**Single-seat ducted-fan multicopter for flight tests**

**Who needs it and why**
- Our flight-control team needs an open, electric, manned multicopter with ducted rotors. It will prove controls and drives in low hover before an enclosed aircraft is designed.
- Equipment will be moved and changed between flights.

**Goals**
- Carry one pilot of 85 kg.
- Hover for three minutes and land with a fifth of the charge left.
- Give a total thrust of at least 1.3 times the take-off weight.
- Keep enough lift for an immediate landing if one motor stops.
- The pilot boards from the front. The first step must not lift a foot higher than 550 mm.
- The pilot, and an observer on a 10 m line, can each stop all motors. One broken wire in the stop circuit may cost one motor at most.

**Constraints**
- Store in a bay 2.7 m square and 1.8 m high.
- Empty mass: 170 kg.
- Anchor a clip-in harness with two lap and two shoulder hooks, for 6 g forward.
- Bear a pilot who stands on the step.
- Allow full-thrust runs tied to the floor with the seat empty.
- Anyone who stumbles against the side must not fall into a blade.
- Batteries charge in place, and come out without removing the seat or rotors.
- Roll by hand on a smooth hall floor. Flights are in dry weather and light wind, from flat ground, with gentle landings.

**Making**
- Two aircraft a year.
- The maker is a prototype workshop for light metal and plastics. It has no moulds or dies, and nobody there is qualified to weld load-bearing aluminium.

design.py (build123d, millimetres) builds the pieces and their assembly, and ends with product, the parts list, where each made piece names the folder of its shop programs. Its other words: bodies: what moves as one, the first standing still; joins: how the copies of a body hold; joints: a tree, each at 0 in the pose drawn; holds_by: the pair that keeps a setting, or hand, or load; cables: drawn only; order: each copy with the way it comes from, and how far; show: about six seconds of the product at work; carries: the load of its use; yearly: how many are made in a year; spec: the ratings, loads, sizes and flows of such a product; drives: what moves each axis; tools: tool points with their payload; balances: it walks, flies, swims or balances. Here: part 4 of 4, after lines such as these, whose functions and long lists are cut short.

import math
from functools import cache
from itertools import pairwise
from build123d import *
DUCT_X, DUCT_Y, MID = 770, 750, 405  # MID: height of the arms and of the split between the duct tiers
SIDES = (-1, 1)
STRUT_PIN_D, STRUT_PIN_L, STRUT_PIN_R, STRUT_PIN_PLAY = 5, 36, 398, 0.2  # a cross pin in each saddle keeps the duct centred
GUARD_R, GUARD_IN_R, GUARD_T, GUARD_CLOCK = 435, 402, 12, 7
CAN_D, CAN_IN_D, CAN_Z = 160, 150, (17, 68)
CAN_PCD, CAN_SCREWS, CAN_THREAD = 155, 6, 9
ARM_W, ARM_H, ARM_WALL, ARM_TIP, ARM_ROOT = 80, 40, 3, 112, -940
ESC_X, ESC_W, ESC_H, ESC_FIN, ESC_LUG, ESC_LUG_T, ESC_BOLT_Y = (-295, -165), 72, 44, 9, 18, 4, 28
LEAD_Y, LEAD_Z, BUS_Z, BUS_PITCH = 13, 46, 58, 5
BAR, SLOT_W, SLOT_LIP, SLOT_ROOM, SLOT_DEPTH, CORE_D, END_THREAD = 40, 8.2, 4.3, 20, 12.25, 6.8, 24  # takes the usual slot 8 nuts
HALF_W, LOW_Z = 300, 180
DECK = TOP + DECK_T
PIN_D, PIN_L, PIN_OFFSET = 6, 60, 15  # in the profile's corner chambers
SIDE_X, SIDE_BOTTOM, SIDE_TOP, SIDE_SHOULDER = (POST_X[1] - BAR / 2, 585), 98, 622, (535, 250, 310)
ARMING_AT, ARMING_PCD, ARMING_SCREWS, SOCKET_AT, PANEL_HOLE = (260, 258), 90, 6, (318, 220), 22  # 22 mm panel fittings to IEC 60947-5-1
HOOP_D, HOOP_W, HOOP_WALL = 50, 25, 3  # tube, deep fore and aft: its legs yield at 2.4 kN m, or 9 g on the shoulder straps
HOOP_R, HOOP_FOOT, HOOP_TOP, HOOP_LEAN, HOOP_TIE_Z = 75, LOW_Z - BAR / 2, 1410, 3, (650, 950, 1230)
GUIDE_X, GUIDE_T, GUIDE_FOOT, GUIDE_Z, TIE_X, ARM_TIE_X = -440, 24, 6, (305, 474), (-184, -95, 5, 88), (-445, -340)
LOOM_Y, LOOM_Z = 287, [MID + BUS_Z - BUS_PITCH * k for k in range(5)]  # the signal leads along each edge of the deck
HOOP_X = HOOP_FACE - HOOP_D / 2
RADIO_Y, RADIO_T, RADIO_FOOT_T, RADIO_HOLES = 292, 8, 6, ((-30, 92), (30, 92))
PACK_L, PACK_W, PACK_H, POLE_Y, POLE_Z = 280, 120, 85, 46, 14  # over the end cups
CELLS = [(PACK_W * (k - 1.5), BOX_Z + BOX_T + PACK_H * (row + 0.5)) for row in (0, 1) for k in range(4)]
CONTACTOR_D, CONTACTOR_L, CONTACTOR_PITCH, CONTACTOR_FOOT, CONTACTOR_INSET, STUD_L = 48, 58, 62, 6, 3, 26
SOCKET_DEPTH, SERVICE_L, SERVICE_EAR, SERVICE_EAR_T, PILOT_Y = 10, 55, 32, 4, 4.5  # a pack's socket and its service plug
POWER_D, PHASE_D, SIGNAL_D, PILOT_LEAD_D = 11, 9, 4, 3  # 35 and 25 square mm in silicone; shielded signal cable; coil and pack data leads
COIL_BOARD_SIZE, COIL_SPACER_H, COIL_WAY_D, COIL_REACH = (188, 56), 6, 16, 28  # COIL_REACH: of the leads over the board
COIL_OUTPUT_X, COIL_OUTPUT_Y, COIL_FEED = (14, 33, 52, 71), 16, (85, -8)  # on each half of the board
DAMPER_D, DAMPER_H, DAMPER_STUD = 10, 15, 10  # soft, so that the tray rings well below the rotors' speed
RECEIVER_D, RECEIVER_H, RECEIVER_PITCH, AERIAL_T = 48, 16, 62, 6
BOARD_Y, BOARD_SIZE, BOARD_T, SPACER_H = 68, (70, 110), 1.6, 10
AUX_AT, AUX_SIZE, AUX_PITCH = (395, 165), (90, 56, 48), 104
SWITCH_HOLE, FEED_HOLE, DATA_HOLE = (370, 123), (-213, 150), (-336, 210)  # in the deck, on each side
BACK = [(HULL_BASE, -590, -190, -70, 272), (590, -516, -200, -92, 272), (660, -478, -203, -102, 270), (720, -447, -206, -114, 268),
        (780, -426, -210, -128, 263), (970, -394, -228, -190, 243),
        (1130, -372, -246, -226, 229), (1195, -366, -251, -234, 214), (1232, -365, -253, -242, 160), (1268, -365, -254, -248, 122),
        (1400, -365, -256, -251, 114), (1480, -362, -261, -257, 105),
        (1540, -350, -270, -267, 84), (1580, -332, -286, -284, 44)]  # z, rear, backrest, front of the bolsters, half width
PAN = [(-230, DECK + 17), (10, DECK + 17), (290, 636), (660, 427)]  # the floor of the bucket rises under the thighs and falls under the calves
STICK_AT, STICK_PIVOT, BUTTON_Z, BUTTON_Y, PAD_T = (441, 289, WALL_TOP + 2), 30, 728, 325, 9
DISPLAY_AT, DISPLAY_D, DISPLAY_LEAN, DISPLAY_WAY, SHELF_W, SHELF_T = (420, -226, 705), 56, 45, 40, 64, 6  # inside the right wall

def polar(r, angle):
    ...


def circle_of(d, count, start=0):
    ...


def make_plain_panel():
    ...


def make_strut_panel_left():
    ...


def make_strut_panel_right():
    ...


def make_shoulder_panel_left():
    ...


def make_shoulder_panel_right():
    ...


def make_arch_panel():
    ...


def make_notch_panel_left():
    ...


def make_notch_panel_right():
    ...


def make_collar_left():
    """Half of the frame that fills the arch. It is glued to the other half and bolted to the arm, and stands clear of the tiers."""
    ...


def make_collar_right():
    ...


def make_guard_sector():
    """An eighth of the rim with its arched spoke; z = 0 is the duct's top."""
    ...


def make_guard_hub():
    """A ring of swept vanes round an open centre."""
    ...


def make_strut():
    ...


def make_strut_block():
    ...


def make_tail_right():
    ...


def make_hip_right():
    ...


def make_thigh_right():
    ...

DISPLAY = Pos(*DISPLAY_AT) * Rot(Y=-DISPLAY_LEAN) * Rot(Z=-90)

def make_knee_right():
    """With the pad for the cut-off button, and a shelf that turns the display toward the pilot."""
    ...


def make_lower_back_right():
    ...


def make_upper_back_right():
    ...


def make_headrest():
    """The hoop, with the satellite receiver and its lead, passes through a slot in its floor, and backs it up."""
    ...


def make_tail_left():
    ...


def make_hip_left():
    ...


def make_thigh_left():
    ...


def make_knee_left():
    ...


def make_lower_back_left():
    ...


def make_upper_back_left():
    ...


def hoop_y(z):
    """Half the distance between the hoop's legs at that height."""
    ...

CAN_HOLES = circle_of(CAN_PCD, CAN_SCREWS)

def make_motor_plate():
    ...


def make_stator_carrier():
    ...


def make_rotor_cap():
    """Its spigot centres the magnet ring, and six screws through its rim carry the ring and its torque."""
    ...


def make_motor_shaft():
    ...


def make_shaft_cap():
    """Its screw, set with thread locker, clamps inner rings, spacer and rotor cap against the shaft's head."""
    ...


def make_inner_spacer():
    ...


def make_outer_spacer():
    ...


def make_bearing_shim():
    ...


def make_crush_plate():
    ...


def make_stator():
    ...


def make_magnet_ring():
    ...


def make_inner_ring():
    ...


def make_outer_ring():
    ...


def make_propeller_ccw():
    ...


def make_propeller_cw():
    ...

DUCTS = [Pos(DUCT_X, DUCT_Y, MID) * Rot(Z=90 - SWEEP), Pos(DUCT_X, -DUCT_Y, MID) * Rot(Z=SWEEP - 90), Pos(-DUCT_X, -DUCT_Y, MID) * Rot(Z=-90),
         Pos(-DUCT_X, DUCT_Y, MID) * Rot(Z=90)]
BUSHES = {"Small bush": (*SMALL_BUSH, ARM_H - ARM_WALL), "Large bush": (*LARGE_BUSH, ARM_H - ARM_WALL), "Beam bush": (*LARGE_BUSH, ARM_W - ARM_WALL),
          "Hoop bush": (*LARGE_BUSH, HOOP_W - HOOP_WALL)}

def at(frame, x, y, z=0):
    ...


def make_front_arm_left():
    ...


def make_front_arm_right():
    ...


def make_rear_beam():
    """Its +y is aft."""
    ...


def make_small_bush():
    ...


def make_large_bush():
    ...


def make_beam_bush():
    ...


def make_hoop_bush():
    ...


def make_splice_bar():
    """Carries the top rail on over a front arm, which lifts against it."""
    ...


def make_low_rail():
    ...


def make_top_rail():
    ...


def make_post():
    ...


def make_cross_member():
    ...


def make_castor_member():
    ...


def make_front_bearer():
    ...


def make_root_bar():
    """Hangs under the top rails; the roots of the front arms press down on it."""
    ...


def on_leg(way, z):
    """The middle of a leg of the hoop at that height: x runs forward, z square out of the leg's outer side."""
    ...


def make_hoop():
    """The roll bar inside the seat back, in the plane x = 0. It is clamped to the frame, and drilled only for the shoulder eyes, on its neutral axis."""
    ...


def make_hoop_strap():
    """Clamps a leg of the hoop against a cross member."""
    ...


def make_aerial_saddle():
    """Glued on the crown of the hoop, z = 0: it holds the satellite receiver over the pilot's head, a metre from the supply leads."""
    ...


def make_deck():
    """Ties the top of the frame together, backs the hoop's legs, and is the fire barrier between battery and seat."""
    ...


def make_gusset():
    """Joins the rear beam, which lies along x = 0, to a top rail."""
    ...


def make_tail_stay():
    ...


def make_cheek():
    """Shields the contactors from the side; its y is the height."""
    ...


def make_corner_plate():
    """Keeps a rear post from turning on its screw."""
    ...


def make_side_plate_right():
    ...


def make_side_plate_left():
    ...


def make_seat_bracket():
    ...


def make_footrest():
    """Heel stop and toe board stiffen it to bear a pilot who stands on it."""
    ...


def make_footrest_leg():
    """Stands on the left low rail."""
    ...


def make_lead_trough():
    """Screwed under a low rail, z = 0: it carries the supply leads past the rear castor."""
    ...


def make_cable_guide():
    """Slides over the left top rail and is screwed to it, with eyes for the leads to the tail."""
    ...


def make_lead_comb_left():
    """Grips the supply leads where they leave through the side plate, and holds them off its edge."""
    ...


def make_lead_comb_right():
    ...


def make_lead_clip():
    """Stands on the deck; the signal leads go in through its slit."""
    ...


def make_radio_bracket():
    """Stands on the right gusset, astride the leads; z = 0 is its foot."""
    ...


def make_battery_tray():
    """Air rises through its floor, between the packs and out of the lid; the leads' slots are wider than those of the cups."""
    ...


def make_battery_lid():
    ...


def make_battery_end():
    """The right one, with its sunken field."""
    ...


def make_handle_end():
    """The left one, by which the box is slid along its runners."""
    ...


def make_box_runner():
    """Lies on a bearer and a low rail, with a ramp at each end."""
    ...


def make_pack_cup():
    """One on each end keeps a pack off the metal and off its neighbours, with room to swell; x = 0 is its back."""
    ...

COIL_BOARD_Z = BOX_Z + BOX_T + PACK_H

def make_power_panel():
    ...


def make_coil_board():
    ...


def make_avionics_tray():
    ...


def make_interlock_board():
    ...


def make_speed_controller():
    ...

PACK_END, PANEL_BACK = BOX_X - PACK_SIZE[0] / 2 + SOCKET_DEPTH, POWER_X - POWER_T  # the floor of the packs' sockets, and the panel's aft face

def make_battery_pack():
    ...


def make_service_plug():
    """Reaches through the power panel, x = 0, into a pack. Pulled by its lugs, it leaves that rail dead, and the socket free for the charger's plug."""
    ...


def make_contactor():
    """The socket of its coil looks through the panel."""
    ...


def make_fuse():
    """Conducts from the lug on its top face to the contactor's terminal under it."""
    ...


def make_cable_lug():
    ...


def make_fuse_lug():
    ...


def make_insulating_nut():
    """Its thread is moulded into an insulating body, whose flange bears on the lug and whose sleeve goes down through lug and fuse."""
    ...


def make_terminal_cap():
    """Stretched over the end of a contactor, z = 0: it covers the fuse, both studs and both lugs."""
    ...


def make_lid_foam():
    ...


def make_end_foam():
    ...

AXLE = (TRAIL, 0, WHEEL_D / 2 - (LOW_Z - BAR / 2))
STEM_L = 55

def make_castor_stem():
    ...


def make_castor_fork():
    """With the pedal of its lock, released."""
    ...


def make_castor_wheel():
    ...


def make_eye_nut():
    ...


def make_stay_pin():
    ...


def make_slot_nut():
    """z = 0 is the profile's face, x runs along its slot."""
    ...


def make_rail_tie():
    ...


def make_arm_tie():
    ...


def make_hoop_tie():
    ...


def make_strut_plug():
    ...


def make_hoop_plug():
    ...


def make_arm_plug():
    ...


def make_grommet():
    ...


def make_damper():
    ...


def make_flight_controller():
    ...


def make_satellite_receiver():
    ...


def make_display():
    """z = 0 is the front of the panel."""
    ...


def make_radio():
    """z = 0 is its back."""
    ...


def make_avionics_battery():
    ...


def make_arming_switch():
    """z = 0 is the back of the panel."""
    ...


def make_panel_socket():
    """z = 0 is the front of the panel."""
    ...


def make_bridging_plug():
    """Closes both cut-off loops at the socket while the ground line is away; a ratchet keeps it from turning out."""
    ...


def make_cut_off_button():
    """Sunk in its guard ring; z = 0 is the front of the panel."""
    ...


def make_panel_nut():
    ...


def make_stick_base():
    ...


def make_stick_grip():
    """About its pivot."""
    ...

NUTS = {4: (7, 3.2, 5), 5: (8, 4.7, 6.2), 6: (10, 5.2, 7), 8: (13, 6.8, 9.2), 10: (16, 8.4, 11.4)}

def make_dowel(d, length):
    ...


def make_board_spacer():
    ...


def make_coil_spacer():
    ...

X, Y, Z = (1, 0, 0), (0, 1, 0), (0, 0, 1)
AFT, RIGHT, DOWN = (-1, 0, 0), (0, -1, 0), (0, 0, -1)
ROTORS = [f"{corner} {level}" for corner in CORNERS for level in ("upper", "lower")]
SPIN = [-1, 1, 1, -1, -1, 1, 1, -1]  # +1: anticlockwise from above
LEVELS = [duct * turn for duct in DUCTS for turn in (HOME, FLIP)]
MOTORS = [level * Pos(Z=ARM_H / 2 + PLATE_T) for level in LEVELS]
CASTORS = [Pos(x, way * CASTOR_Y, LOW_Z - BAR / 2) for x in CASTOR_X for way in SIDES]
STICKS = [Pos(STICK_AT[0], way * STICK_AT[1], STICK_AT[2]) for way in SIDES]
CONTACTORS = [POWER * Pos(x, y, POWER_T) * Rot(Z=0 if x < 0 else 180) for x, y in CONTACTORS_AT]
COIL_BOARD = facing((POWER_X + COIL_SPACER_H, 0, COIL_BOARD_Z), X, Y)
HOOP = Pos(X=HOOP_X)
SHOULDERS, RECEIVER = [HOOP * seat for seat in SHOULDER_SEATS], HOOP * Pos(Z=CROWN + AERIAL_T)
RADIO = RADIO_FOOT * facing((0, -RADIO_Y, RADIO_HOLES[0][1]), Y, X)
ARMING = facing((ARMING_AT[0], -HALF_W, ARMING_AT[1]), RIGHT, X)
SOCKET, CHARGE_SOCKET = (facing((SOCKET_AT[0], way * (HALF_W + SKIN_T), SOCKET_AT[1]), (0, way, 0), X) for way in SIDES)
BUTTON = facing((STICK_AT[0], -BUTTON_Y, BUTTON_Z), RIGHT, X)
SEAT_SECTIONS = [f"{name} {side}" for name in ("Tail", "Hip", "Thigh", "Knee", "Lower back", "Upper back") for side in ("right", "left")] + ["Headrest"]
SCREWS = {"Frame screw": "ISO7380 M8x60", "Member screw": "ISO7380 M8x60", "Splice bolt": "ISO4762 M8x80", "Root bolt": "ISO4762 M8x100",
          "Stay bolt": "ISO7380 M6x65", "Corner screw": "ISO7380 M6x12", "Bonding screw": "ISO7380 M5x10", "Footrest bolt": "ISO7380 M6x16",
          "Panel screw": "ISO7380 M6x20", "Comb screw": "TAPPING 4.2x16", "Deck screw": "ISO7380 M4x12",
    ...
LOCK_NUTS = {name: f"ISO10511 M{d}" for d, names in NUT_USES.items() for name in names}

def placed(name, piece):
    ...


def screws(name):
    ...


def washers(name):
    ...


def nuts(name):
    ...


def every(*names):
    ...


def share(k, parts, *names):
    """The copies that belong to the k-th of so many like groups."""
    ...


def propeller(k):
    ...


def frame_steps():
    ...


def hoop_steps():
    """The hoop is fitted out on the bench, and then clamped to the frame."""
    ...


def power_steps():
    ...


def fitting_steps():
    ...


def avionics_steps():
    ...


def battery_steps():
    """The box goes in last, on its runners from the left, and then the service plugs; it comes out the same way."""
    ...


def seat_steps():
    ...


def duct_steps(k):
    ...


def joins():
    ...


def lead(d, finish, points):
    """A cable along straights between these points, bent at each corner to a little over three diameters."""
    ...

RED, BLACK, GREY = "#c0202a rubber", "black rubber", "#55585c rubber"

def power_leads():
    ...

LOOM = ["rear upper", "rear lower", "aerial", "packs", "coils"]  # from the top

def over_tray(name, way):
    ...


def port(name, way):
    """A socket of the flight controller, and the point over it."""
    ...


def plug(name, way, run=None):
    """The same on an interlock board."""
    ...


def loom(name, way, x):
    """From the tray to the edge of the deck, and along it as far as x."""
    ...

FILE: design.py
def bus_lead(k):
    """From the flight controller to the k-th speed controller; that of a lower one goes round the arm."""
    end, side, height = ROTORS[k].split()
    duct, lower, way = DUCTS[k // 2], k % 2, 1 if side == "left" else -1
    aside, round_x, round_y = -way * BUS_PITCH * lower, ESC_X[0] - 27, -way * (ARM_W / 2 + 10)
    if end == "front":
        points = [*port(f"{end} {height}", way), at(duct, -740 + 10 * lower, aside, BUS_Z)]
    else:
        points = [*loom(f"{end} {height}", way, GUIDE_X - 15), at(duct, LOOM_Y - DUCT_Y - 8 * (1 - lower), aside, BUS_Z)]
    if lower:
        points += [at(duct, round_x, y, z) for y, z in ((aside, BUS_Z), (round_y, BUS_Z), (round_y, -BUS_Z), (0, -BUS_Z))]
    return [*points, at(LEVELS[k], ESC_X[0], 0, BUS_Z)]


def aerial_leads():
    radio, receiver = Vector(at(RADIO, 38, 0, 10)), Vector(at(RECEIVER, -RECEIVER_D / 2, 0, RECEIVER_H / 2))
    z, x = LOOM_Z[LOOM.index("aerial")], 4 - HOOP_D / 2
    up_the_leg = [at(HOOP * on_leg(1, height), x, 0, (HOOP_W + SIGNAL_D) / 2 + 0.15) for height in (z, HOOP_TOP - 50)]
    return [[*loom("aerial", -1, GUIDE_X - 15), (GUIDE_X - 110, 17 - LOOM_Y, z), radio + (50, 0, 0), radio],
            [*loom("aerial", 1, HOOP_X + x), *up_the_leg, (HOOP_X + x - 12, hoop_y(HOOP_TOP) + HOOP_W / 2 + 3, HOOP_TOP), receiver - (19, 0, 0), receiver]]


def channel_leads(way):
    """Those of one channel: battery, supply, stick, coil feed, and its own contacts in key switch, sockets and stop button."""
    aux, (stick_x, stick_y, stick_z) = (AUX_AT[0], way * AUX_AT[1]), at(STICKS[SIDES.index(way)], 0, 0, -16)
    feed, (feed_x, feed_y) = Vector(at(COIL_BOARD, way * COIL_FEED[0], COIL_FEED[1], BOARD_T)), FEED_HOLE
    routes = [[*plug("battery", way), (*aux, over_tray("battery", way)), (*aux, DECK + AUX_SIZE[2])],
              port("supply", way) + plug("controller", way, "supply")[::-1],
              [*port("stick", way), (stick_x, stick_y, over_tray("stick", way)), (stick_x, stick_y, stick_z)],
              [*loom("coils", way, feed_x), (feed_x, way * feed_y, LOOM_Z[-1]), (feed_x, way * feed_y, feed.Z), feed + (COIL_REACH, 0, 0), feed]]
    for name, angle, (x, y, z), dx, dz in (("arming", 180, at(ARMING, 0, 0, -48), -20, 0), ("ground", 60, at(SOCKET, 0, 0, -24), 0, 4),
                                           ("charge", -60, at(CHARGE_SOCKET, 0, 0, -24), 0, -4)):
        u, v = polar(2.6, angle)
        hole_x, hole_y, x = SWITCH_HOLE[0] + u, way * (SWITCH_HOLE[1] + v), x + dx + math.copysign(4, way * y)
        routes.append([*plug(name, way), (hole_x, hole_y, over_tray(name, way)), (hole_x, hole_y, z + dz), (x, hole_y, z + dz), (x, y, z + dz)])
    x, y, z = at(BUTTON, -way * 4, -PANEL_HOLE / 2, -18)
    rise = (x - way * 10 - 4, 10 - HALF_W)
    return [*routes, [*plug("cockpit", way), (*rise, over_tray("cockpit", way)), (*rise, SIDE_TOP + 20), (x, y, z - 25), (x, y, z)]]


def pack_leads(way):
    """The data line of one side goes from plug to plug."""
    (x, y), (_, low), (_, high) = DATA_HOLE, CELLS[0], CELLS[4]
    inner, outer = (CELLS[k][0] + POLE_Y for k in (2, 3))

    def gland(pole, z, side):
        return [(PANEL_BACK - SERVICE_L, way * (pole + side * PILOT_Y), z), (x, way * (pole + side * PILOT_Y), z)]

    def between(pole, side):
        return x, way * (pole + side * 18), COIL_BOARD_Z

    return [[*loom("packs", way, x), (x, way * y, LOOM_Z[LOOM.index("packs")]), (x, way * y, high + 44), *gland(outer, high, -1)[::-1]],
            [*gland(outer, high, 1), between(outer, 1), *gland(outer, low, 1)[::-1]],
            [*gland(outer, low, -1), between(outer, -1), between(inner, 1), *gland(inner, low, 1)[::-1]],
            [*gland(inner, low, -1), between(inner, -1), *gland(inner, high, -1)[::-1]]]


def coil_lead(k):
    """From the coil board to the k-th contactor; that of an outer one passes between the service plugs."""
    x, y, z = at(CONTACTORS[k], 0, 0)
    row, outer = k // 4, abs(y) > PACK_W
    start = Vector(at(COIL_BOARD, math.copysign(COIL_OUTPUT_X[2 * outer + row], y), SIDES[row] * COIL_OUTPUT_Y, BOARD_T))
    turn = start + (COIL_REACH, 0, 0)
    return [start, turn, *([(turn.X, math.copysign(PACK_W, y), turn.Z)] if outer else []), (turn.X, y, z), (x, y, z)]


def signal_leads():
    x, y, z = at(DISPLAY, 48, 0, -DISPLAY_WAY)
    display = [*port("display", -1), (x, y, over_tray("display", -1)), (x, y, z), at(DISPLAY, 0, 0, -DISPLAY_WAY), at(DISPLAY, 0, 0, -16)]
    thick = [*map(bus_lead, range(len(ROTORS))), *aerial_leads(), *channel_leads(-1), *channel_leads(1), display]
    thin = [*pack_leads(-1), *pack_leads(1), *map(coil_lead, range(len(CELLS)))]
    return [lead(d, GREY, points) for d, routes in ((SIGNAL_D, thick), (PILOT_LEAD_D, thin)) for points in routes]


if __name__ == "__main__":
    assembly = Compound(children=[
        *placed("Low rail", make_low_rail()),  # Low rail
        *placed("Top rail", make_top_rail()),  # Top rail
        *placed("Post", make_post()),  # Post
        *placed("Cross member", make_cross_member()),  # Cross member
        *placed("Castor member", make_castor_member()),  # Castor member
        *placed("Front bearer", make_front_bearer()),  # Front bearer
        *placed("Root bar", make_root_bar()),  # Root bar
        *placed("Splice bar", make_splice_bar()),  # Splice bar
        *screws("Frame screw"),  # Frame screw
        *screws("Member screw"),  # Member screw
        *washers("Frame washer"),  # Frame washer
        *placed("Frame pin", make_dowel(PIN_D, PIN_L)),  # Frame pin
        *placed("Slot nut", make_slot_nut()),  # Slot nut
        *screws("Plate screw"),  # Plate screw
        *screws("Bracket screw"),  # Bracket screw
        *screws("Panel screw"),  # Panel screw
        *screws("Pan screw"),  # Pan screw
        *washers("Small washer"),  # Small washer
        *screws("Hoop screw"),  # Hoop screw
        *placed("Front arm left", make_front_arm_left()),  # Front arm left
        *placed("Front arm right", make_front_arm_right()),  # Front arm right
        *placed("Rear beam", make_rear_beam()),  # Rear beam
        *placed("Small bush", make_small_bush()),  # Small bush
        *placed("Large bush", make_large_bush()),  # Large bush
        *placed("Beam bush", make_beam_bush()),  # Beam bush
        *placed("Arm plug", make_arm_plug()),  # Arm plug
        *screws("Beam screw"),  # Beam screw
        *placed("Deck", make_deck()),  # Deck
        *placed("Gusset", make_gusset()),  # Gusset
        *screws("Splice bolt"),  # Splice bolt
        *screws("Root bolt"),  # Root bolt
        *nuts("Arm nut"),  # Arm nut
        *screws("Joint bolt"),  # Joint bolt
        *nuts("Joint nut"),  # Joint nut
        *screws("Gusset bolt"),  # Gusset bolt
        *nuts("Gusset nut"),  # Gusset nut
        *placed("Tail stay", make_tail_stay()),  # Tail stay
        *placed("Stay pin", make_stay_pin()),  # Stay pin
        *screws("Stay bolt"),  # Stay bolt
        *nuts("Stay nut"),  # Stay nut
        *placed("Cheek", make_cheek()),  # Cheek
        *placed("Corner plate", make_corner_plate()),  # Corner plate
        *screws("Corner screw"),  # Corner screw
        *placed("Side plate right", make_side_plate_right()),  # Side plate right
        *placed("Side plate left", make_side_plate_left()),  # Side plate left
        *screws("Bonding screw"),  # Bonding screw
        *nuts("Bonding nut"),  # Bonding nut
        *placed("Lead trough", make_lead_trough()),  # Lead trough
        *placed("Lead comb right", make_lead_comb_right()),  # Lead comb right
        *placed("Lead comb left", make_lead_comb_left()),  # Lead comb left
        *screws("Comb screw"),  # Comb screw
        *placed("Lead clip", make_lead_clip()),  # Lead clip
        *placed("Footrest", make_footrest()),  # Footrest
        *placed("Footrest leg", make_footrest_leg()),  # Footrest leg
        *screws("Footrest bolt"),  # Footrest bolt
        *nuts("Footrest nut"),  # Footrest nut
        *placed("Hoop", make_hoop()),  # Hoop
        *placed("Hoop bush", make_hoop_bush()),  # Hoop bush
        *placed("Hoop plug", make_hoop_plug()),  # Hoop plug
        *placed("Hoop strap", make_hoop_strap()),  # Hoop strap
        *placed("Hoop tie", make_hoop_tie()),  # Hoop tie
        *placed("Belt eye", make_eye_nut()),  # Belt eye
        *screws("Lap bolt"),  # Lap bolt
        *screws("Shoulder bolt"),  # Shoulder bolt
        *placed("Aerial saddle", make_aerial_saddle()),  # Aerial saddle
        *screws("Receiver screw"),  # Receiver screw
        *placed("Seat bracket", make_seat_bracket()),  # Seat bracket
        *placed("Cable guide", make_cable_guide()),  # Cable guide
        *placed("Rail tie", make_rail_tie()),  # Rail tie
        *placed("Arm tie", make_arm_tie()),  # Arm tie
        *placed("Grommet", make_grommet()),  # Grommet
        *placed("Tether eye", make_eye_nut()),  # Tether eye
        *screws("Tether bolt"),  # Tether bolt
        *placed("Castor stem", make_castor_stem()),  # Castor stem
        *placed("Castor fork", make_castor_fork()),  # Castor fork
        *placed("Castor wheel", make_castor_wheel()),  # Castor wheel
        *washers("Castor washer"),  # Castor washer
        *nuts("Castor nut"),  # Castor nut
        *placed("Battery tray", make_battery_tray()),  # Battery tray
        *placed("Battery lid", make_battery_lid()),  # Battery lid
        *placed("Battery end", make_battery_end()),  # Battery end
        *placed("Handle end", make_handle_end()),  # Handle end
        *placed("Box runner", make_box_runner()),  # Box runner
        *placed("Battery pack", make_battery_pack()),  # Battery pack
        *placed("Pack cup", make_pack_cup()),  # Pack cup
        *placed("Lid foam", make_lid_foam()),  # Lid foam
        *placed("End foam", make_end_foam()),  # End foam
        *screws("Box screw"),  # Box screw
        *placed("Power panel", make_power_panel()),  # Power panel
        *placed("Contactor", make_contactor()),  # Contactor
        *screws("Contactor screw"),  # Contactor screw
        *placed("Fuse", make_fuse()),  # Fuse
        *placed("Fuse lug", make_fuse_lug()),  # Fuse lug
        *placed("Insulating nut", make_insulating_nut()),  # Insulating nut
        *placed("Cable lug", make_cable_lug()),  # Cable lug
        *nuts("Terminal nut"),  # Terminal nut
        *placed("Terminal cap", make_terminal_cap()),  # Terminal cap
        *placed("Service plug", make_service_plug()),  # Service plug
        *screws("Service screw"),  # Service screw
        *placed("Coil spacer", make_coil_spacer()),  # Coil spacer
        *placed("Coil board", make_coil_board()),  # Coil board
        *screws("Coil screw"),  # Coil screw
        *placed("Damper", make_damper()),  # Damper
        *placed("Avionics tray", make_avionics_tray()),  # Avionics tray
        *screws("Tray screw"),  # Tray screw
        *screws("Deck screw"),  # Deck screw
        *nuts("Deck nut"),  # Deck nut
        *placed("Flight controller", make_flight_controller()),  # Flight controller
        *placed("Satellite receiver", make_satellite_receiver()),  # Satellite receiver
        *placed("Board spacer", make_board_spacer()),  # Board spacer
        *placed("Interlock board", make_interlock_board()),  # Interlock board
        *screws("Unit screw"),  # Unit screw
        *placed("Avionics battery", make_avionics_battery()),  # Avionics battery
        *placed("Radio bracket", make_radio_bracket()),  # Radio bracket
        *placed("Radio", make_radio()),  # Radio
        *screws("Radio screw"),  # Radio screw
        *placed("Arming switch", make_arming_switch()),  # Arming switch
        *screws("Switch screw"),  # Switch screw
        *placed("Ground socket", make_panel_socket()),  # Ground socket
        *placed("Charge socket", make_panel_socket()),  # Charge socket
        *placed("Display", make_display()),  # Display
        *placed("Bridging plug", make_bridging_plug()),  # Bridging plug
        *placed("Cut-off button", make_cut_off_button()),  # Cut-off button
        *placed("Stick base", make_stick_base()),  # Stick base
        *placed("Stick grip", make_stick_grip()),  # Stick grip
        *placed("Panel nut", make_panel_nut()),  # Panel nut
        *placed("Tail right", make_tail_right()),  # Tail right
        *placed("Tail left", make_tail_left()),  # Tail left
        *placed("Hip right", make_hip_right()),  # Hip right
        *placed("Hip left", make_hip_left()),  # Hip left
        *placed("Thigh right", make_thigh_right()),  # Thigh right
        *placed("Thigh left", make_thigh_left()),  # Thigh left
        *placed("Knee right", make_knee_right()),  # Knee right
        *placed("Knee left", make_knee_left()),  # Knee left
        *placed("Lower back right", make_lower_back_right()),  # Lower back right
        *placed("Lower back left", make_lower_back_left()),  # Lower back left
        *placed("Upper back right", make_upper_back_right()),  # Upper back right
        *placed("Upper back left", make_upper_back_left()),  # Upper back left
        *placed("Headrest", make_headrest()),  # Headrest
        *screws("Seat bolt"),  # Seat bolt
        *screws("Tail bolt"),  # Tail bolt
        *nuts("Seat nut"),  # Seat nut
        *placed("Motor plate", make_motor_plate()),  # Motor plate
        *placed("Stator carrier", make_stator_carrier()),  # Stator carrier
        *screws("Base screw"),  # Base screw
        *placed("Stator dowel", make_dowel(3, 10)),  # Stator dowel
        *placed("Stator", make_stator()),  # Stator
        *placed("Bearing outer ring", make_outer_ring()),  # Bearing outer ring
        *placed("Bearing inner ring", make_inner_ring()),  # Bearing inner ring
        *placed("Bearing shim", make_bearing_shim()),  # Bearing shim
        *placed("Outer spacer", make_outer_spacer()),  # Outer spacer
        *placed("Inner spacer", make_inner_spacer()),  # Inner spacer
        *placed("Motor shaft", make_motor_shaft()),  # Motor shaft
        *placed("Shaft cap", make_shaft_cap()),  # Shaft cap
        *screws("Shaft screw"),  # Shaft screw
        *placed("Rotor cap", make_rotor_cap()),  # Rotor cap
        *placed("Magnet ring", make_magnet_ring()),  # Magnet ring
        *screws("Ring screw"),  # Ring screw
        *placed("Propeller CCW", make_propeller_ccw()),  # Propeller CCW
        *placed("Propeller CW", make_propeller_cw()),  # Propeller CW
        *placed("Crush plate", make_crush_plate()),  # Crush plate
        *screws("Propeller screw"),  # Propeller screw
        *screws("Mount bolt"),  # Mount bolt
        *nuts("Mount nut"),  # Mount nut
        *placed("Strut block", make_strut_block()),  # Strut block
        *placed("Strut", make_strut()),  # Strut
        *placed("Strut plug", make_strut_plug()),  # Strut plug
        *placed("Strut pin", make_dowel(STRUT_PIN_D, STRUT_PIN_L)),  # Strut pin
        *placed("Speed controller", make_speed_controller()),  # Speed controller
        *screws("Controller bolt"),  # Controller bolt
        *nuts("Controller nut"),  # Controller nut
        *placed("Collar left", make_collar_left()),  # Collar left
        *placed("Collar right", make_collar_right()),  # Collar right
        *screws("Collar bolt"),  # Collar bolt
        *nuts("Collar nut"),  # Collar nut
        *placed("Upper panel", make_plain_panel()),  # Upper panel
        *placed("Upper strut panel left", make_strut_panel_left()),  # Upper strut panel left
        *placed("Upper strut panel right", make_strut_panel_right()),  # Upper strut panel right
        *placed("Shoulder panel left", make_shoulder_panel_left()),  # Shoulder panel left
        *placed("Shoulder panel right", make_shoulder_panel_right()),  # Shoulder panel right
        *placed("Arch panel", make_arch_panel()),  # Arch panel
        *placed("Lower panel", make_plain_panel()),  # Lower panel
        *placed("Lower strut panel left", make_strut_panel_left()),  # Lower strut panel left
        *placed("Lower strut panel right", make_strut_panel_right()),  # Lower strut panel right
        *placed("Notch panel left", make_notch_panel_left()),  # Notch panel left
        *placed("Notch panel right", make_notch_panel_right()),  # Notch panel right
        *screws("Flange bolt"),  # Flange bolt
        *nuts("Flange nut"),  # Flange nut
        *screws("Saddle bolt"),  # Saddle bolt
        *nuts("Saddle nut"),  # Saddle nut
        *placed("Guard sector", make_guard_sector()),  # Guard sector
        *placed("Guard hub", make_guard_hub()),  # Guard hub
        *screws("Rim screw"),  # Rim screw
        *screws("Hub screw"),  # Hub screw
    ])


YELLOW, DARK, BRIGHT = "#f2df00 paint", "#202123 paint", "aluminium"
BAR_STOCK, SHEET, NYLON = "aluminium 6061-T6", "aluminium 5052-H32", "PA12"


def made(material, finish, *names, folder=None):
    return {name: {"folder": folder or name.lower().replace(" ", "_"), "material": material, "finish": finish} for name in names}


def bought(name, material, finish, grams, **more):
    return {"bought": name, "material": material, "finish": finish, "grams": grams, **more}


def thread(male, d, pitch, x, y, z0, z1):
    return {"male": male, "d": d, "pitch": pitch, "from": (x, y, z0), "to": (x, y, z1)}


CASTOR, STICK = "swivel castor 125 mm with elastic tyre and swivel lock, M10 stem, 200 kg", "three-axis Hall side stick 5 V, spring centred"
ROTOR_PIECES = ("Rotor cap", "Magnet ring", "Ring screw", "Motor shaft", "Shaft cap", "Shaft screw", "Inner spacer", "Bearing inner ring", "Crush plate",
                "Propeller screw")
PILOT_KG, THRUST = 85, 535  # THRUST: newtons a rotor
BELT_PULLS = (1500, 1500, 1000, 1000)  # 6 g forward on the lap and shoulder eyes; no harness is fitted, and one clips in through the seat's slots

product = {
    "name": "Single-seat ducted-fan multicopter",
    "yearly": 2,
    "pieces": {
        **made("aluminium 6063-T6", BRIGHT, "Low rail", "Top rail", "Post", "Cross member", "Castor member", "Front bearer", "Root bar"),
        **made(BAR_STOCK, DARK, "Front arm left", "Front arm right", "Splice bar", "Rear beam", "Strut", "Strut block", "Motor plate", "Gusset", "Tail stay"),
        **made(BAR_STOCK, BRIGHT, "Deck", *BUSHES, "Stator carrier", "Rotor cap", "Inner spacer", "Outer spacer", "Crush plate", "Hoop", "Hoop strap",
               "Corner plate"),
        **made("stainless steel 303", "stainless steel", "Motor shaft", "Shaft cap"),
        **made(SHEET, DARK, "Cheek", "Side plate right", "Side plate left", "Footrest", "Footrest leg", "Seat bracket", "Avionics tray"),
        **made(SHEET, "#e8e8e4 paint", "Battery tray", "Battery lid"),
        **made(NYLON, "#e8e8e4 plastic", "Battery end", "Handle end", "Box runner", "Pack cup", "Lead clip", "Aerial saddle"),
        **made("phenolic laminate", "#2a221c plastic", "Power panel"),
        **made("FR4", "green plastic", "Interlock board", "Coil board"),
        **made(NYLON, YELLOW, *SEAT_SECTIONS, "Cable guide", "Radio bracket", "Shoulder panel left", "Shoulder panel right", "Arch panel"),
        **made(NYLON, DARK, "Notch panel left", "Notch panel right", "Collar left", "Collar right", "Guard sector", "Guard hub", "Lead comb left",
               "Lead comb right", "Lead trough"),
        **made(NYLON, YELLOW, "Upper panel", folder="plain_panel"),
        **made(NYLON, DARK, "Lower panel", folder="plain_panel"),
        **made(NYLON, YELLOW, "Upper strut panel left", folder="strut_panel_left"),
        **made(NYLON, DARK, "Lower strut panel left", folder="strut_panel_left"),
        **made(NYLON, YELLOW, "Upper strut panel right", folder="strut_panel_right"),
        **made(NYLON, DARK, "Lower strut panel right", folder="strut_panel_right"),
        **{name: {"bought": size} for name, size in (SCREWS | LOCK_NUTS).items()},
        **{name: {"bought": SCREWS[name], "finish": "blackened steel"}
           for name in ("Flange bolt", "Saddle bolt", "Seat bolt", "Tail bolt", "Plate screw", "Frame screw", "Stay bolt", "Comb screw")},
        **{name: {"bought": SCREWS[name], "finish": "zinc steel"} for name in ("Corner screw", "Bonding screw", "Switch screw")},
        "Bearing outer ring": {"bought": "BEARING 6004"},
        "Bearing inner ring": {"bought": "BEARING 6004"},
        "Stator dowel": {"bought": "ISO2338 3x10"},
        "Frame pin": {"bought": f"ISO2338 {PIN_D}x{PIN_L}"},
        "Strut pin": {"bought": f"ISO2338 {STRUT_PIN_D}x{STRUT_PIN_L}"},
        "Stay pin": bought("spring pin ISO 8752 12 x 50", "spring steel", "blackened steel", 28),
        "Castor washer": {"bought": "ISO7089 M10"},
        "Board spacer": {"bought": f"STANDOFF M3x{SPACER_H}"},
        "Stator": bought("frameless brushless motor stator 140 x 36, 24 slots, 89 V, 16 kW (24 kW peak)", "steel", "copper", 1950),
        "Magnet ring": bought("frameless outrunner magnet ring 160 x 51, 28 poles, six M3 in its end", "steel", "#3f6fa8 paint", 1100,
                              threads=[thread(False, 3, 0.5, x, y, CAN_Z[1], CAN_Z[1] - CAN_THREAD) for x, y in CAN_HOLES]),
        "Propeller CCW": bought("carbon propeller 30 x 19 inch, four blades, anticlockwise", "carbon fibre", "#2b2d33 plastic", 520),
        "Propeller CW": bought("carbon propeller 30 x 19 inch, four blades, clockwise", "carbon fibre", "#2b2d33 plastic", 520),
        "Speed controller": bought("sensorless speed controller 120 V 400 A, isolated CAN, with precharge", "aluminium", BRIGHT, 850),
        "Battery pack": bought("lithium polymer battery 24S 88.8 V 11 Ah, 20C steady and 40C for 30 s, with balancing, protection, thermistor, isolated CAN "
                               "and keyed socket", "plastic", "#30343a plastic", 5300),
        "Service plug": bought("keyed touch-proof battery plug 150 V 400 A, two poles of 35 square mm and four data contacts", "PA6-GF30",
                               "#c0202a plastic", 110),
        "Contactor": bought("DC contactor 120 V 400 A, plain coil 12 V 0.5 A without economiser", "plastic", "black plastic", 360,
                            threads=[thread(True, 8, 1.25, 0, way * POLE_Z, CONTACTOR_L, CONTACTOR_L + STUD_L) for way in SIDES]),
        "Fuse": bought("stud-mount fuse 400 A 125 V DC", "ceramic", "#b8392e plastic", 25),
        "Insulating nut": bought("insulating nut M8 with sleeve, for a stud-mount fuse", "plastic", "black plastic", 8,
                                 threads=[thread(False, 8, 1.25, 0, 0, 3, 3 + NUTS[8][1])]),
        "Fuse lug": bought("upright ring lug 35 square mm M10, with its insulating sleeve", "copper", "#c0202a plastic", 22),
        "Cable lug": bought("upright ring lug 35 square mm M8, with its insulating sleeve", "copper", "#c0202a plastic", 22),
        "Terminal cap": bought("insulating boot for a contactor of 48 mm", "rubber", "#c0202a rubber", 22),
        "Coil spacer": bought("hexagon spacer M3 x 6, male and female", "brass", "chrome", 1,
                              threads=[thread(True, 3, 0.5, 0, 0, 0, -6), thread(False, 3, 0.5, 0, 0, COIL_SPACER_H, 1)]),
        "Flight controller": bought("dual redundant flight controller 2 x 5 V 3 W, each half with its own gyroscopes, accelerometers, barometer and supply",
                                    "plastic", "#e07020 plastic", 200),
        "Display": bought("round CAN display 5 V 1 W with buzzer, for a 22 mm hole", "plastic", "black plastic", 60,
                          threads=[thread(True, PANEL_HOLE, 1, 0, 0, 0, -16)]),
        "Satellite receiver": bought("satellite receiver with compass 5 V 0.5 W", "plastic", "white plastic", 35),
        "Radio": bought("radio receiver with telemetry 5 V 2 W", "plastic", "black plastic", 70,
                        threads=[thread(False, 4, 0.7, x, 0, 0, 9) for x, _ in RADIO_HOLES]),
        "Avionics battery": bought("lithium iron phosphate battery 12.8 V 3 Ah, 3C steady, with protection and thermistor", "plastic", "#30343a plastic", 400),
        "Arming switch": bought("four-pole key switch OFF, ON, ARMED, contacts forced open, 24 V 10 A, flange mounted", "plastic", "black plastic", 180,
                                threads=[thread(False, 5, 0.8, x, y, 0, -7) for x, y in circle_of(ARMING_PCD, ARMING_SCREWS)]),
        **{name: bought(f"keyed four-pole panel socket M22, 24 V 10 A, for {use}", "brass", "chrome", 50,
                        threads=[thread(True, PANEL_HOLE, 1, 0, 0, 0, -16), thread(False, 16, 1, 0, 0, 12, 2)])
           for name, use in (("Ground socket", "the ground cut-off line"), ("Charge socket", "the charger of the avionics batteries"))},
        "Bridging plug": bought("self-locking bridging plug M16, two loops, 24 V 10 A", "brass", "chrome", 25, threads=[thread(True, 16, 1, 0, 0, 12, 2.5)]),
        "Cut-off button": bought("guarded latching stop button 22 mm, two poles forced open, 24 V 10 A", "plastic", "#3a1512 plastic", 40,
                                 threads=[thread(True, PANEL_HOLE, 1, 0, 0, 0, -16)]),
        "Panel nut": bought("panel nut M22 x 1", "brass", "chrome", 5, threads=[thread(False, PANEL_HOLE, 1, 0, 0, 0, 4)]),
        "Stick base": bought(STICK, "plastic", "black plastic", 180, threads=[thread(True, PANEL_HOLE, 1, 0, 0, 0, -16)]),
        "Stick grip": bought(STICK, "plastic", "black plastic", 130),
        "Castor stem": bought(CASTOR, "steel", "zinc steel", 200, threads=[thread(True, 10, 1.5, 0, 0, STEM_L, 20)]),
        "Castor fork": bought(CASTOR, "steel", "zinc steel", 340),
        "Castor wheel": bought(CASTOR, "plastic", "#2a2a2c plastic", 340),
        **{name: bought("eye nut DIN 582 M8", "steel", "zinc steel", 50, threads=[thread(False, 8, 1.25, 0, 0, 0, 8.5)]) for name in ("Tether eye", "Belt eye")},
        "Slot nut": bought("slot nut M6 for slot 8", "steel", "zinc steel", 12, threads=[thread(False, 6, 1, 0, 0, -0.5, -SLOT_LIP - 5)]),
        "Rail tie": bought("cable tie 7 x 300", "PA6", "black plastic", 3, flexible=True),
        "Arm tie": bought("cable tie 7 x 400", "PA6", "black plastic", 4, flexible=True),
        "Hoop tie": bought("cable tie 7 x 200", "PA6", "black plastic", 2, flexible=True),
        "Arm plug": bought("ribbed plug for tube 80 x 40 x 3", "LDPE", "black plastic", 9),
        "Strut plug": bought("ribbed plug for tube 20 x 2", "LDPE", "black plastic", 1.3),
        "Hoop plug": bought("ribbed plug for tube 50 x 25 x 3", "LDPE", "black plastic", 4),
        "Small washer": bought("large washer ISO 7093 M6", "steel", "zinc steel", 2.8),
        "Frame washer": bought("large washer ISO 7093 M8", "steel", "zinc steel", 6.2),
        "Bearing shim": bought("shim ring DIN 988 30 x 42 x 0.5", "steel", "steel", 2.6),
        "Lid foam": bought("self-adhesive foam tape 20 x 3", "foam", "black rubber", 4),
        "End foam": bought("self-adhesive foam tape 20 x 3, short", "foam", "black rubber", 1.4),
        "Grommet": bought("rubber grommet 16 x 11 for 2 mm sheet", "rubber", "black rubber", 1),
        "Damper": bought("silicone vibration mount 10 x 15, 30 Shore A, M4 stud and M4 socket", "silicone", "black rubber", 8,
                         threads=[thread(True, 4, 0.7, 0, 0, 0, -DAMPER_STUD), thread(False, 4, 0.7, 0, 0, DAMPER_H, DAMPER_H - 7)]),
    },
    "bodies": {
        "frame": ["Low rail-1"],
        **{name: [*share(k, 8, *ROTOR_PIECES), propeller(k)] for k, name in enumerate(ROTORS)},
        **{f"{side} stick": [f"Stick grip-{k + 1}"] for k, side in enumerate(("right", "left"))},
        **{f"{part} {k + 1}": [f"Castor {part}-{k + 1}"] for k in range(4) for part in ("fork", "wheel")},
    },
    "joins": joins(),
    "joints": [
        *({"name": name, "type": "hinge", "on": "frame", "moves": name, "at": at(motor, 0, 0, 28), "axis": Z} for name, motor in zip(ROTORS, MOTORS)),
        *({"name": f"{side} stick", "type": "ball", "on": "frame", "moves": f"{side} stick", "at": at(stick, 0, 0, STICK_PIVOT), "axis": Z, "range": [-15, 15],
           "holds_by": "hand"} for side, stick in zip(("right", "left"), STICKS)),
        *({"name": f"swivel {k + 1}", "type": "hinge", "on": "frame", "moves": f"fork {k + 1}", "at": at(castor, 0, 0, -14), "axis": Z}
          for k, castor in enumerate(CASTORS)),
        *({"name": f"wheel {k + 1}", "type": "hinge", "on": f"fork {k + 1}", "moves": f"wheel {k + 1}", "at": at(castor, *AXLE), "axis": Y}
          for k, castor in enumerate(CASTORS)),
    ],
    # A duct lifts about 1,070 N at 5,700 rpm and 38 N m a rotor, together 1.5 times the 285 kg as drawn with cables and pilot; hover takes 4,600 rpm and 25 N m
    "drives": [{"joint": name, "by": share(k, 8, "Stator", "Magnet ring"), "rated": 27, "peak": 40, "speed": 5700 * 6, "brake": False}
               for k, name in enumerate(ROTORS)],
    "tools": [{"on": "Hip right-1", "at": (-60, 0, PAN[0][1]), "payload_kg": PILOT_KG}],
    "balances": True,
    # Supply rails
    #   88.8 V (100.8 V full), eight separate rails, 160 A in hover and 350 A at peak torque: pack > service plug > 400 A fuse > contactor > speed
    #     controller on 35 square mm, then three phase leads of 25 square mm to that rotor's stator. There are no brakes or encoders: the controller
    #     senses back voltage. Each pack is charged in its place, through its own socket, and reports cells and heat to the display and its buzzer.
    #   12.8 V, 5 A, in two channels, right and left, either of which carries all: avionics battery > interlock board > key switch. At ON it feeds that
    #     channel's regulator; at ARMED also, through ground line or bridging plug and the cockpit cut-off button, the coil board. There each of the eight
    #     contactor coils (0.5 A) has a diode from each channel and a fuse of its own. Key, line and button each open both channels, and cut all drives.
    #     Both batteries are charged through the socket in the left side plate. Each lead to an interlock board has a plug of its own kind.
    #     The coils' loop has a 7 A fuse, 10 A plugs and contacts, and cores of 0.5 square mm.
    #   5 V, 1.4 A: each regulator > its input of the flight controller, which feeds the two sticks, the display, the satellite receiver and the radio.
    #   CAN: one line from the flight controller to each speed controller, and one to the four packs of each side.
    "cables": power_leads() + signal_leads(),
    "order": [*frame_steps(), *hoop_steps(), *power_steps(), *fitting_steps(), *avionics_steps(), *seat_steps(),
              *(step for k in range(4) for step in duct_steps(k)), *battery_steps()],
    "show": [
        {"move": {name: 360 * way for name, way in zip(ROTORS, SPIN)}, "seconds": 1.5},
        {"move": {**{name: 1440 * way for name, way in zip(ROTORS, SPIN)}, "left stick.tilt": 12}, "seconds": 1.5, "steady": True},
        {"move": {**{name: 2880 * way for name, way in zip(ROTORS, SPIN)}, "right stick.lean": 12}, "seconds": 1.5, "steady": True},
        {"move": {**{name: 4320 * way for name, way in zip(ROTORS, SPIN)}, "left stick.tilt": 0, "right stick.lean": 0}, "seconds": 1.5, "steady": True},
    ],
    "carries": [{"on": every("Hip right", "Hip left"), "newtons": 10 * PILOT_KG}],
    "spec": {"grams": 170000, "volts": 88.8, "size": [2 * (DUCT_X + GUARD_R), 2 * (DUCT_Y + GUARD_R), BACK[-1][0]],
             "loads": [*({"on": cap, "newtons": THRUST, "way": Z} for cap in every("Rotor cap")), {"on": "Footrest-1", "newtons": 10 * PILOT_KG, "way": DOWN},
                       *({"on": eye, "newtons": pull, "way": X} for eye, pull in zip(every("Belt eye"), BELT_PULLS))]},
}
